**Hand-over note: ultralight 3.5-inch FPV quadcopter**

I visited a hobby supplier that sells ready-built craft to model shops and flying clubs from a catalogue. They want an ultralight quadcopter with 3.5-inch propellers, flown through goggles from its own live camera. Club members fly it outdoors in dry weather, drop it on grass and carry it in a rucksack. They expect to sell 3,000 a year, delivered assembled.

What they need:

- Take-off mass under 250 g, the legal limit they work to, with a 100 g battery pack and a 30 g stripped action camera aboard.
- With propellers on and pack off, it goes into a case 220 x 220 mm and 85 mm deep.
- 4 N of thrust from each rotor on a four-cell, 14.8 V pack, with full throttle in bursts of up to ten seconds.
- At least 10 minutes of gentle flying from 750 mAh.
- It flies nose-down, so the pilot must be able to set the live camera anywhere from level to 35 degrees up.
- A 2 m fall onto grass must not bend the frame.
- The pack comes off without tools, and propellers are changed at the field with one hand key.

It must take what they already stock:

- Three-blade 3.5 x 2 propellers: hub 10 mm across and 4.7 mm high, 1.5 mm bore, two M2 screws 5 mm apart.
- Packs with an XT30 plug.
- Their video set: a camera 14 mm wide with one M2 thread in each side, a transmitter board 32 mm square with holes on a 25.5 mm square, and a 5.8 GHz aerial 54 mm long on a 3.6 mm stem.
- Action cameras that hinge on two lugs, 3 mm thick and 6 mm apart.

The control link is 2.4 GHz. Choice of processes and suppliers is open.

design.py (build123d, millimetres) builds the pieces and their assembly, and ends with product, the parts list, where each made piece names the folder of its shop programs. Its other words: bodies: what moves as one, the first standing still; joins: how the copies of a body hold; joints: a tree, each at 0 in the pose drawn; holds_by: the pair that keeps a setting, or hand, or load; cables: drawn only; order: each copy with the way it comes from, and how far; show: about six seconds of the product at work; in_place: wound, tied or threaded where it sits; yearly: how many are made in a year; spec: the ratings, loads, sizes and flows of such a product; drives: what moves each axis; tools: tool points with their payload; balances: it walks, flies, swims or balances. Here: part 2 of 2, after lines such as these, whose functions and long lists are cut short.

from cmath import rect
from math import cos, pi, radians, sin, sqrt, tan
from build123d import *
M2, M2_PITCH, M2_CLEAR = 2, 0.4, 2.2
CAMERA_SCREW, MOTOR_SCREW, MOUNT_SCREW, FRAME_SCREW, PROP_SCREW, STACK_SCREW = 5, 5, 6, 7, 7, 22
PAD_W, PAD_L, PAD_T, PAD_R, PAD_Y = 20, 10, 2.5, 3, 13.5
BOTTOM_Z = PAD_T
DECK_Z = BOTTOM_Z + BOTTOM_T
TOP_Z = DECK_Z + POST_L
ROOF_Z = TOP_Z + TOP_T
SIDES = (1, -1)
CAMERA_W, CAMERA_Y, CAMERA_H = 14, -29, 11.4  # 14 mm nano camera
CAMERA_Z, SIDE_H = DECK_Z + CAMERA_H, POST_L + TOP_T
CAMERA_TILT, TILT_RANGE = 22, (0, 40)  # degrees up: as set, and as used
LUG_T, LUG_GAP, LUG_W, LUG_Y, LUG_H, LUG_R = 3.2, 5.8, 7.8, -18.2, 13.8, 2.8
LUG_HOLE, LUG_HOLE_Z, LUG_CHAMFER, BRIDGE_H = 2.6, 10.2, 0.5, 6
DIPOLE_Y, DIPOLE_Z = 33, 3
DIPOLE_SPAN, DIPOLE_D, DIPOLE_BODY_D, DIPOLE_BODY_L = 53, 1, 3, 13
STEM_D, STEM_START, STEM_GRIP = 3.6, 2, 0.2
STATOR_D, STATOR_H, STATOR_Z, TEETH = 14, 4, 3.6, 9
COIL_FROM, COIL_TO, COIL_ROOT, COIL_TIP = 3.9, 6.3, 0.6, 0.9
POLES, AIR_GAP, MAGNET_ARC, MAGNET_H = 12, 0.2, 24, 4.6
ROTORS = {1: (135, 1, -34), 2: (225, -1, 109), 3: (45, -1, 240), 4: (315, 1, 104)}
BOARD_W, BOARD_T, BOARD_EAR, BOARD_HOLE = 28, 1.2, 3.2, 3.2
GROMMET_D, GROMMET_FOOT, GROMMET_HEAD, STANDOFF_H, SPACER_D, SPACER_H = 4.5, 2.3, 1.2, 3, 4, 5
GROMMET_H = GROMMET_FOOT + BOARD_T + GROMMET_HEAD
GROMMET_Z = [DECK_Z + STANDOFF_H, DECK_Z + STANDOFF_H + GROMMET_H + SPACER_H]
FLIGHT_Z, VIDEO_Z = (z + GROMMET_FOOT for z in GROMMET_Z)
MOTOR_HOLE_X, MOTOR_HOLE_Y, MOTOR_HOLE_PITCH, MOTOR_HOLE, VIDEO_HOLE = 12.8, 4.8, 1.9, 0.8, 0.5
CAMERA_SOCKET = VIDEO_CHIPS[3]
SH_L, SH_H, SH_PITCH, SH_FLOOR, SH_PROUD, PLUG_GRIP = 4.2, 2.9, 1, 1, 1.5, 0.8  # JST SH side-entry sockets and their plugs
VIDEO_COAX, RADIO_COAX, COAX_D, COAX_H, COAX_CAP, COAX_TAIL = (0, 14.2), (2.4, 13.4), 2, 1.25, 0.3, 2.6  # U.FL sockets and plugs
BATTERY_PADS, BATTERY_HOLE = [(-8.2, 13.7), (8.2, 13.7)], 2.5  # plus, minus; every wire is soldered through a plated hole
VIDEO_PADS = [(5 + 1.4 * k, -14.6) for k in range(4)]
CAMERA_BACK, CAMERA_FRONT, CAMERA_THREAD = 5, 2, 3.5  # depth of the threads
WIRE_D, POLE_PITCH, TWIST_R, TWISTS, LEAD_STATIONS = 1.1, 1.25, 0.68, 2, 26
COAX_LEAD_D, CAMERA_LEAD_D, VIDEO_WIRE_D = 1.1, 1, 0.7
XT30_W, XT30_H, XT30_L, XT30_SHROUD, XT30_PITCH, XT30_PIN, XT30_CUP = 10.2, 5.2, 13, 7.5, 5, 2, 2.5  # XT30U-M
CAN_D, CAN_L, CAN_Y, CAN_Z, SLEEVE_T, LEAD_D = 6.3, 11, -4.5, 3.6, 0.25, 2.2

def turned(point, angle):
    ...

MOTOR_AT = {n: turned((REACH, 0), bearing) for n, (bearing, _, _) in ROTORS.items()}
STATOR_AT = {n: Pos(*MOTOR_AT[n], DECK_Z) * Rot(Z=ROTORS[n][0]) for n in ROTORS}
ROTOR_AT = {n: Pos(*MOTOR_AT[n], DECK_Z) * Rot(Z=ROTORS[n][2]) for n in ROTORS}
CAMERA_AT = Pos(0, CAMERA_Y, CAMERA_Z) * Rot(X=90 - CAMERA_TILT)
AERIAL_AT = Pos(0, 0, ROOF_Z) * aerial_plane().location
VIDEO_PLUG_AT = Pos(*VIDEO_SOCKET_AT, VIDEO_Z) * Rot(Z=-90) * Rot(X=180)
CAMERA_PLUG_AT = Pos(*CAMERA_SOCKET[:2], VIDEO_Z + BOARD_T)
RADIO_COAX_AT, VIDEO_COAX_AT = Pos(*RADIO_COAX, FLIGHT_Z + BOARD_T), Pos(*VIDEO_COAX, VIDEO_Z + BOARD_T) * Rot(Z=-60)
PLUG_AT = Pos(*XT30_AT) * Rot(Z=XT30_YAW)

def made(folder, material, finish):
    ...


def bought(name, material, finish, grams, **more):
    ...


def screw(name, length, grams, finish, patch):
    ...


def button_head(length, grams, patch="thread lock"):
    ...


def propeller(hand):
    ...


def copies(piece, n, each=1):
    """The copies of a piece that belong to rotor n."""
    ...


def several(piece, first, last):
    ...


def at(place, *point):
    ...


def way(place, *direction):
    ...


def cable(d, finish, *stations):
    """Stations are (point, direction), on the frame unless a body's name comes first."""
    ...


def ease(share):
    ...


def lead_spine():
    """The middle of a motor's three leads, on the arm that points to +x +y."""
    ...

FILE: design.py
def motor_lead(n, phase):
    """From the winding along the spine: side by side at both ends, and twisted between."""
    spine, lane = lead_spine(), phase - 1
    flip = Vector(*(1 if v > 0 else -1 for v in MOTOR_AT[n]), 1)

    def spot(share):
        ahead, across = spine % share, Vector(-1, 1, 0).normalized()
        across = (across - ahead * across.dot(ahead)).normalized()
        round_share = ease(share / 0.2) - ease((share - 0.7) / 0.3)
        lie = (1 - round_share) * lane * (POLE_PITCH if share < 0.5 else MOTOR_HOLE_PITCH) + round_share * rect(TWIST_R, pi / 2 - lane * 2 * pi / 3)
        lie *= rect(1, 2 * pi * TWISTS * ease(share / 0.65) + pi / 4 * ease((share - 0.5) / 0.5))
        return Vector(*(a * b for a, b in zip(spine @ share + across * lie.real + across.cross(ahead) * lie.imag, flip)))

    stations = [(list(spot(k / LEAD_STATIONS)), list((spot(min(k + 0.01, LEAD_STATIONS) / LEAD_STATIONS) - spot(max(k - 0.01, 0) / LEAD_STATIONS)).normalized()))
                for k in range(LEAD_STATIONS + 1)]
    start = (-COIL_FROM - 0.7, lane * flip.X * flip.Y * POLE_PITCH, STATOR_Z - COIL_TIP)
    return cable(WIRE_D, "black rubber", (at(STATOR_AT[n], *start), way(STATOR_AT[n], -1, 0, -0.6)), *stations)


def battery_lead(pole, finish):
    x, y = BATTERY_PADS[pole]
    cup = (pole - 0.5) * XT30_PITCH
    return cable(LEAD_D, finish, ([x, y, FLIGHT_Z + BOARD_T], [-x / 80, 0.8, 1]), ([x * 0.75, 24, FLIGHT_Z + 5.4], [-x / 30, 1, 0]), ([cup + 1, 38, FLIGHT_Z + 2.5], [-0.1, 1, -0.3]),
                 (at(PLUG_AT, cup, CAN_Y - CAN_L, 0), way(PLUG_AT, 0, 1, 0)), (at(PLUG_AT, cup, -XT30_CUP, 0), way(PLUG_AT, 0, 1, 0)))


def video_wire(k, finish):
    """From its hole in the flight board, round the outside of the front spacer and back along the side to the plug."""
    (x, y), level = VIDEO_PADS[k], GROMMET_Z[0] + GROMMET_H + 4 - k * 0.9
    mouth = at(VIDEO_PLUG_AT, SH_L / 2 + SH_PROUD, (k - 1.5) * SH_PITCH, SH_H / 2)
    return cable(VIDEO_WIRE_D, finish, ([x, y, FLIGHT_Z + BOARD_T], [0, -0.3, 1]), ([12.75, -16.2, level], [1, 0, 0]), ([16.2, -12.75, level], [0, 1, 0]),
                 ([mouth[0] + 1.2, -3, level + 1.2], [-0.3, 1, 0.35]), (mouth, [0, 1, 0]))


def loop(centre, radius, first, last, rise=0):
    """Stations of a service loop about an upright axis, from one bearing to another."""
    count, slope = round(abs(last - first) / 60), rise / radians(abs(last - first))
    return [(list(Vector(centre) + Vector(turned((radius, 0, rise * k / count), first + (last - first) * k / count))),
             list(turned((0, radius * (1 if last > first else -1), slope), first + (last - first) * k / count))) for k in range(count + 1)]


PROPELLER = {1: "Propeller CCW-1", 2: "Propeller CW-1", 3: "Propeller CW-2", 4: "Propeller CCW-2"}
TAPES = ["Left tape-1", "Right tape-1", "Right tape-2", "Left tape-2"]
ABOVE, BELOW = [0, 0, 1], [0, 0, -1]
KV, VOLTS, RATED_AMPS, PEAK_AMPS = 3500, 14.8, 10, 12
TORQUE_PER_AMP = 60 / (2 * pi * KV)
THRUST = 4  # newtons a rotor
BEARING = "ball bearing 681XZZ 1.5 x 4 x 2"
CAMERA = "digital nano FPV camera 14 x 14, 3.3 V 0.5 W"
VIDEO = "digital video transmitter 5.8 GHz 200 mW, 7 to 26 V 4 W, holes 25.5 x 25.5"
PLATE = "aluminium 7075-T6"


def motor_steps(n):
    outers, inners = copies("Bearing outer ring", n, 2), copies("Bearing inner ring", n, 2)
    return [
        {"group": f"stator {n}", "steps": [{"put": [f"Stator stack-{n}"]}, {"put": [f"Winding-{n}"], "in_place": "wound"}]},
        {"group": f"bell {n}", "steps": [
            {"put": [f"Bell cap-{n}"]},
            {"put": [f"Motor shaft-{n}"], "from": BELOW, "travel": 12},
            {"put": [f"Rotor ring-{n}"], "from": BELOW, "travel": 14},
            {"put": copies("Magnet", n, POLES), "from": BELOW, "travel": 14}]},  # each between two teeth of the cap
        {"group": f"motor {n}", "steps": [
            {"put": [f"Motor base-{n}"]},
            {"put": [outers[0], inners[0]], "from": BELOW, "travel": 5},
            {"put": [outers[1], inners[1]], "from": ABOVE, "travel": 5},
            {"put": [f"@stator {n}"], "from": ABOVE, "travel": 10},
            {"put": [f"@bell {n}"], "from": ABOVE, "travel": 14},
            {"put": [f"Shim-{n}"], "from": BELOW, "travel": 4},
            {"put": [f"E-clip-{n}"], "from": way(ROTOR_AT[n], -1, 0, 0), "travel": 12}]},
        {"put": [f"@motor {n}"], "from": ABOVE, "travel": 8},
        {"put": copies("Motor screw", n, 4), "from": BELOW, "travel": 8}]


def motor_joins(n):
    return [[f"Stator stack-{n}", f"Motor base-{n}", "glue"], [f"Motor shaft-{n}", f"Bell cap-{n}", "press"],
            [f"Rotor ring-{n}", f"Bell cap-{n}", "press"], [f"Rotor ring-{n}", f"Bell cap-{n}", "glue"],  # pressed with retaining compound
            [f"E-clip-{n}", f"Motor shaft-{n}", "snap"],
            [PROPELLER[n], f"Motor shaft-{n}", "press"], [TAPES[n - 1], "Bottom plate-1", "glue"],
            *[[ring, f"Motor base-{n}", "press"] for ring in copies("Bearing outer ring", n, 2)],
            *[[magnet, f"Rotor ring-{n}", "glue"] for magnet in copies("Magnet", n, POLES)]]


product = {
    "name": "3.5-inch FPV quadcopter",
    "yearly": 3000,
    "balances": True,
    "pieces": {
        "Bottom plate": made("bottom_plate", PLATE, "black anodised"),
        "Top plate": made("top_plate", PLATE, "black anodised"),
        "Side plate": made("side_plate", PLATE, "black anodised"),
        "Post": made("post", "aluminium 6061-T6", "black anodised"),
        "Battery pad": made("battery_pad", "rubber", "black rubber"),
        "Action camera mount": made("camera_mount", "TPU", "#e8231c plastic"),
        "Aerial holder": made("aerial_holder", "TPU", "#e8231c plastic"),
        "Motor base": made("motor_base", "aluminium 7075-T6", "black anodised"),
        "Bell cap": made("bell_cap", "aluminium 7075-T6", "black anodised"),
        "Rotor ring": made("rotor_ring", "mild steel S235", "blackened steel"),
        "Motor shaft": made("motor_shaft", "stainless steel 420", "stainless steel"),
        "Propeller CCW": propeller("anticlockwise"),
        "Propeller CW": propeller("clockwise"),
        "Flight board": made("flight_board", "FR4", "black plastic"),
        "Stator stack": bought("epoxy-coated stator core for a 1404 brushless motor, 9 teeth, 0.2 laminations", "electrical steel", "dark green paint", 2.3),
        "Winding": bought("enamelled copper wire 0.25, motor winding for 3500 KV, 16.8 V 12 A", "copper", "copper", 1.7),
        "Magnet": bought("neodymium arc magnet N52SH for a 1404 motor rotor", "neodymium", "nickel", 0.11),
        "Bearing outer ring": bought(BEARING, "steel", "steel", 0.1),
        "Bearing inner ring": bought(BEARING, "steel", "steel", 0.03),  # the balls are drawn as one with it
        "Shim": bought("shim washer 1.5 x 2.2 x 0.2", "brass", "brass", 0.003),
        "E-clip": bought("E-clip DIN 6799 1.2", "spring steel", "blackened steel", 0.01, flexible=True),
        "Camera screw": button_head(CAMERA_SCREW, 0.15, "nylon"),
        "Mount screw": button_head(MOUNT_SCREW, 0.17),
        "Motor screw": button_head(MOTOR_SCREW, 0.15),
        "Frame screw": button_head(FRAME_SCREW, 0.19),
        "Propeller screw": screw("socket cap screw ISO 4762", PROP_SCREW, 0.27, "blackened steel", "nylon"),
        "Stack screw": button_head(STACK_SCREW, 0.48),
        "Nut": {"bought": "ISO4032 M2", "finish": "blackened steel"},
        "Grommet": bought("M2 board grommet 4.5 x 5", "silicone", "black rubber", 0.06),
        "Standoff": bought("hexagon standoff M2 x 3, tapped through, 4 across flats", "aluminium", "black anodised", 0.09,
                           threads=[{"male": False, "d": M2, "pitch": M2_PITCH, "from": [0, 0, 0], "to": [0, 0, STANDOFF_H]}]),
        "Spacer": bought("round spacer M2 x 5, bore 2.2, outside 4, nylon", "PA6", "black plastic", 0.05),
        "Battery strap": bought("hook-and-loop strap 15 x 180", "fabric", "black fabric", 1.2),
        "Video board": bought(VIDEO, "FR4", "#1c1c1c plastic", 5.3),
        "Service socket": bought(VIDEO, "PA6", "#efe8d6 plastic", 0.2),
        "Video socket": bought(VIDEO, "PA6", "#efe8d6 plastic", 0.1),
        "Video plug": bought("four-pole crimp plug JST SH, 1.0 pitch", "PA6", "#efe8d6 plastic", 0.04),
        "Camera plug": bought("20-pole plug of a micro-coaxial camera cable", "stainless steel", "nickel", 0.05),
        "Aerial socket": bought("U.FL board socket", "brass", "brass", 0.02),
        "Aerial plug": bought("U.FL plug for 1.13 coaxial cable", "brass", "brass", 0.03),
        "Camera": bought(CAMERA, "ABS", "black plastic", 1.8,
                         threads=[{"male": False, "d": M2, "pitch": M2_PITCH, "from": [s * CAMERA_W / 2, 0, 0], "to": [s * (CAMERA_W / 2 - CAMERA_THREAD), 0, 0]} for s in SIDES]),
        "Camera glass": bought(CAMERA, "glass", "#10161c plastic", 0.1),
        "Video aerial": bought("5.8 GHz RHCP aerial with U.FL lead", "ABS", "#2a2c2e plastic", 2.8),
        "Receiver dipole": bought("2.4 GHz T dipole aerial with U.FL lead", "PVC", "black plastic", 0.5),
        "Left tape": bought("cloth adhesive tape, 13 wide", "fabric", "black fabric", 0.06),
        "Right tape": bought("cloth adhesive tape, 13 wide", "fabric", "black fabric", 0.06),
        "Battery plug": bought("XT30U-M battery plug, 30 A", "PA6", "#f2b92c plastic", 0.9),
        "Capacitor": bought("low-ESR electrolytic capacitor 220 uF 25 V, 6.3 x 11", "aluminium", "#4a5058 plastic", 0.6),
        "Lead sleeve": bought("clear heat-shrink sleeve 12 x 21", "PVC", "clear", 0.2),
    },
    "bodies": {
        "frame": ["Bottom plate-1"],
        **{f"rotor {n}": [f"Bell cap-{n}", f"Motor shaft-{n}", f"Rotor ring-{n}", f"Shim-{n}", f"E-clip-{n}", PROPELLER[n], *copies("Magnet", n, POLES),
                          *copies("Bearing inner ring", n, 2), *copies("Propeller screw", n, 2)] for n in ROTORS},
        "camera": ["Camera-1", "Camera glass-1", "Camera screw-1", "Camera screw-2"],
    },
    "joins": [
        *[join for n in ROTORS for join in motor_joins(n)],
        *[[pad, "Bottom plate-1", "glue"] for pad in several("Battery pad", 1, 2)],  # self-adhesive
        ["Battery strap-1", "Bottom plate-1", "tie"],
        ["Aerial socket-1", "Flight board-1", "solder"],
        *[[plug, socket, "press"] for plug, socket in (("Video plug-1", "Video socket-1"), ("Camera plug-1", "Video board-1"),
                                                       ("Aerial plug-1", "Aerial socket-1"), ("Aerial plug-2", "Video board-1"))],  # friction latches
        ["Video aerial-1", "Aerial holder-1", "press"],
        ["Receiver dipole-1", "Aerial holder-1", "snap"],
        ["Capacitor-1", "Battery plug-1", "solder"],
        ["Lead sleeve-1", "Battery plug-1", "crimp"],  # it is shrunk on by heat
    ],
    "joints": [
        *[{"name": f"rotor {n}", "type": "hinge", "on": "frame", "moves": f"rotor {n}", "at": [*MOTOR_AT[n], DECK_Z], "axis": [0, 0, ROTORS[n][1]]} for n in ROTORS],
        {"name": "camera tilt", "type": "hinge", "on": "frame", "moves": "camera", "at": [0, CAMERA_Y, CAMERA_Z], "axis": [-1, 0, 0],
         "holds_by": ["Camera screw-1", "Side plate-1"]},  # set from 0 to 40 degrees up; it has no stop, and only its cable ends the turn
    ],
    # Direct drives. The speed is that without load; at full thrust a rotor turns about two thirds as fast.
    "drives": [{"joint": f"rotor {n}", "by": [f"Stator stack-{n}", copies("Magnet", n, POLES)[0]], "rated": round(RATED_AMPS * TORQUE_PER_AMP, 3),
                "peak": round(PEAK_AMPS * TORQUE_PER_AMP, 3), "speed": KV * VOLTS * 6, "brake": False} for n in ROTORS],
    "tools": [{"on": "Action camera mount-1", "at": [0, LUG_Y, ROOF_Z + LUG_HOLE_Z], "payload_kg": 0.03},
              {"on": "Battery strap-1", "at": [0, 0, BOTTOM_Z - PAD_T], "payload_kg": 0.1}],  # an action camera above, the pack strapped on below
    #   Each motor: its own bridge of three P and three N transistors (25 A or more) on the flight board, each P with a push-pull gate stage,
    #   by three twisted leads soldered through the board.
    #   No brake or encoder: the idle phase is sensed.
    #   The board measures the pack's draw and turns all four motors down at 30 A, the battery plug's rating.
    #   Video board: 0.3 A from the battery rail, with serial port 1, by four wires and a keyed plug. Camera: fed by the video board through its micro-coaxial bundle.
    # 5 V rail: step-down converter on the flight board, for the 3.3 V regulator. It and USB each feed that through a diode, so neither feeds the other's rail.
    # 3.3 V rail: 0.3 A, for processor, gyro, receiver and the four motor controllers. Each aerial has a coaxial lead to its board.
    # Stop: the radio's arming switch, or loss of its signal, turns all bridges off; pulling the plug isolates the craft.
    "cables": [
        *[motor_lead(n, phase) for n in ROTORS for phase in range(3)],
        battery_lead(0, "red rubber"), battery_lead(1, "black rubber"),
        *[video_wire(k, finish) for k, finish in enumerate(("yellow plastic", "white plastic", "black plastic", "red plastic"))],
        cable(CAMERA_LEAD_D, "black plastic", ("camera", at(CAMERA_AT, -3, 0, -CAMERA_BACK), way(CAMERA_AT, 0, 0, -1)),  # its loop between the boards pays out for the tilt
              *loop((0, -12.5, FLIGHT_Z + 5), 4, 180, 0), ([3.4, -17, FLIGHT_Z + 5], [-0.2, -1, 0]), ([1.7, -20.4, FLIGHT_Z + 8.5], [-0.3, 0, 1]),
              (at(CAMERA_PLUG_AT, 0, -CAMERA_SOCKET[3] / 2 - COAX_CAP, 1), [0, 1, 0])),
        cable(COAX_LEAD_D, "copper", (at(AERIAL_AT, 0, 0, STEM_START), way(AERIAL_AT, 0, 0, -1)), ([-1.2, 16.6, TOP_Z - 1.6], [-1, -0.2, -0.8]),
              *loop((-2, 21, TOP_Z - 3.6), 4.4, 180, 60, -0.6), ([6, 21, TOP_Z - 4.6], [0.2, -1, -0.1]), (at(VIDEO_COAX_AT, 0, COAX_TAIL, COAX_H), way(VIDEO_COAX_AT, 0, -1, 0))),
        cable(COAX_LEAD_D, "black plastic", ([0, DIPOLE_Y, ROOF_Z + DIPOLE_Z - DIPOLE_BODY_D / 2], BELOW), ([0.5, 33, FLIGHT_Z + 11], [0.1, -0.3, -1]),
              ([1.5, 25, FLIGHT_Z + 3.5], [0.1, -1, -0.3]), (at(RADIO_COAX_AT, 0, COAX_TAIL, COAX_H), [0, -1, 0])),
    ],
    "order": [
        {"put": ["Bottom plate-1"]},
        *[step for n in ROTORS for step in motor_steps(n)],
        {"put": several("Stack screw", 1, 4), "from": BELOW, "travel": 24},
        {"put": several("Standoff", 1, 4), "from": ABOVE, "travel": 20},
        {"put": ["Battery strap-1"], "in_place": "threaded"},
        {"group": "flight board", "steps": [
            {"put": ["Flight board-1"]},
            {"put": ["Aerial socket-1"], "from": ABOVE, "travel": 4},
            {"put": several("Grommet", 1, 4), "from": ABOVE, "travel": 8}]},
        {"put": ["@flight board"], "from": ABOVE, "travel": 20},
        {"group": "battery lead", "steps": [
            {"put": ["Battery plug-1"]},
            {"put": ["Capacitor-1"], "from": way(PLUG_AT, 0, -1, 0), "travel": 5},
            {"put": ["Lead sleeve-1"], "from": way(PLUG_AT, 0, 1, 0), "travel": 32}]},
        {"put": ["@battery lead"], "from": ABOVE, "travel": 10},  # its two leads are soldered through the board, and it hangs on them
        {"put": TAPES, "in_place": "wound"},  # once the motor leads are soldered
        {"put": ["Aerial plug-1"], "from": ABOVE, "travel": 20},  # while the board is open from above; the dipole lies behind on its lead
        {"put": several("Spacer", 1, 4), "from": ABOVE, "travel": 14},
        {"group": "video board", "steps": [{"put": ["Video board-1", "Service socket-1", "Video socket-1"]}, {"put": several("Grommet", 5, 8), "from": ABOVE, "travel": 8}]},
        {"put": ["@video board"], "from": ABOVE, "travel": 12},
        {"put": several("Nut", 1, 4), "from": ABOVE, "travel": 6},
        {"put": ["Video plug-1"], "from": way(VIDEO_PLUG_AT, 1, 0, 0), "travel": 4},
        {"group": "aerial", "steps": [{"put": ["Aerial holder-1"]}, {"put": ["Video aerial-1"], "from": way(AERIAL_AT, 0, 0, 1), "travel": 16}]},  # lead first
        {"put": ["Aerial plug-2"], "from": ABOVE, "travel": 12},  # before the roof; aerial and holder lie behind on the lead
        {"put": several("Post", 1, 4), "from": ABOVE, "travel": 25},
        {"put": several("Frame screw", 1, 4), "from": BELOW, "travel": 10},
        {"group": "nose", "steps": [
            {"put": ["Camera-1", "Camera glass-1"]},
            *[{"put": [f"{piece}-{k + 1}"], "from": [s, 0, 0], "travel": 8} for k, s in enumerate(SIDES) for piece in ("Side plate", "Camera screw")]]},
        {"put": ["@nose"], "from": ABOVE, "travel": 30},
        {"put": ["Camera plug-1"], "from": ABOVE, "travel": 8},
        {"group": "roof", "steps": [
            {"put": ["Top plate-1"]},
            {"put": ["Action camera mount-1"], "from": ABOVE, "travel": 5},
            {"put": several("Mount screw", 1, 2), "from": ABOVE, "travel": 20},
            {"put": several("Nut", 5, 6), "from": BELOW, "travel": 6}]},
        {"put": ["@roof"], "from": ABOVE, "travel": 8},
        {"put": ["@aerial"], "from": ABOVE, "travel": 5},
        {"put": several("Frame screw", 5, 8), "from": ABOVE, "travel": 20},
        {"put": ["Receiver dipole-1"], "from": [0, 1, 0], "travel": 8},
        {"put": several("Battery pad", 1, 2), "from": BELOW, "travel": 4},
        {"put": list(PROPELLER.values()), "from": ABOVE, "travel": 8},
        {"put": several("Propeller screw", 1, 8), "from": ABOVE, "travel": 10},
    ],
    "show": [
        {"move": {"camera tilt": TILT_RANGE[0] - CAMERA_TILT}, "seconds": 0.6},
        {"move": {"camera tilt": TILT_RANGE[1] - CAMERA_TILT}, "seconds": 0.9},
        {"move": {"camera tilt": 0, **{f"rotor {n}": 360 for n in ROTORS}}, "seconds": 1.2},
        {"move": {f"rotor {n}": 3240 for n in ROTORS}, "seconds": 3.5, "steady": True},
    ],
    "spec": {
        "grams": 93,
        "volts": VOLTS,
        "loads": [{"on": f"Motor base-{n}", "newtons": THRUST, "way": ABOVE} for n in ROTORS],
    },
}
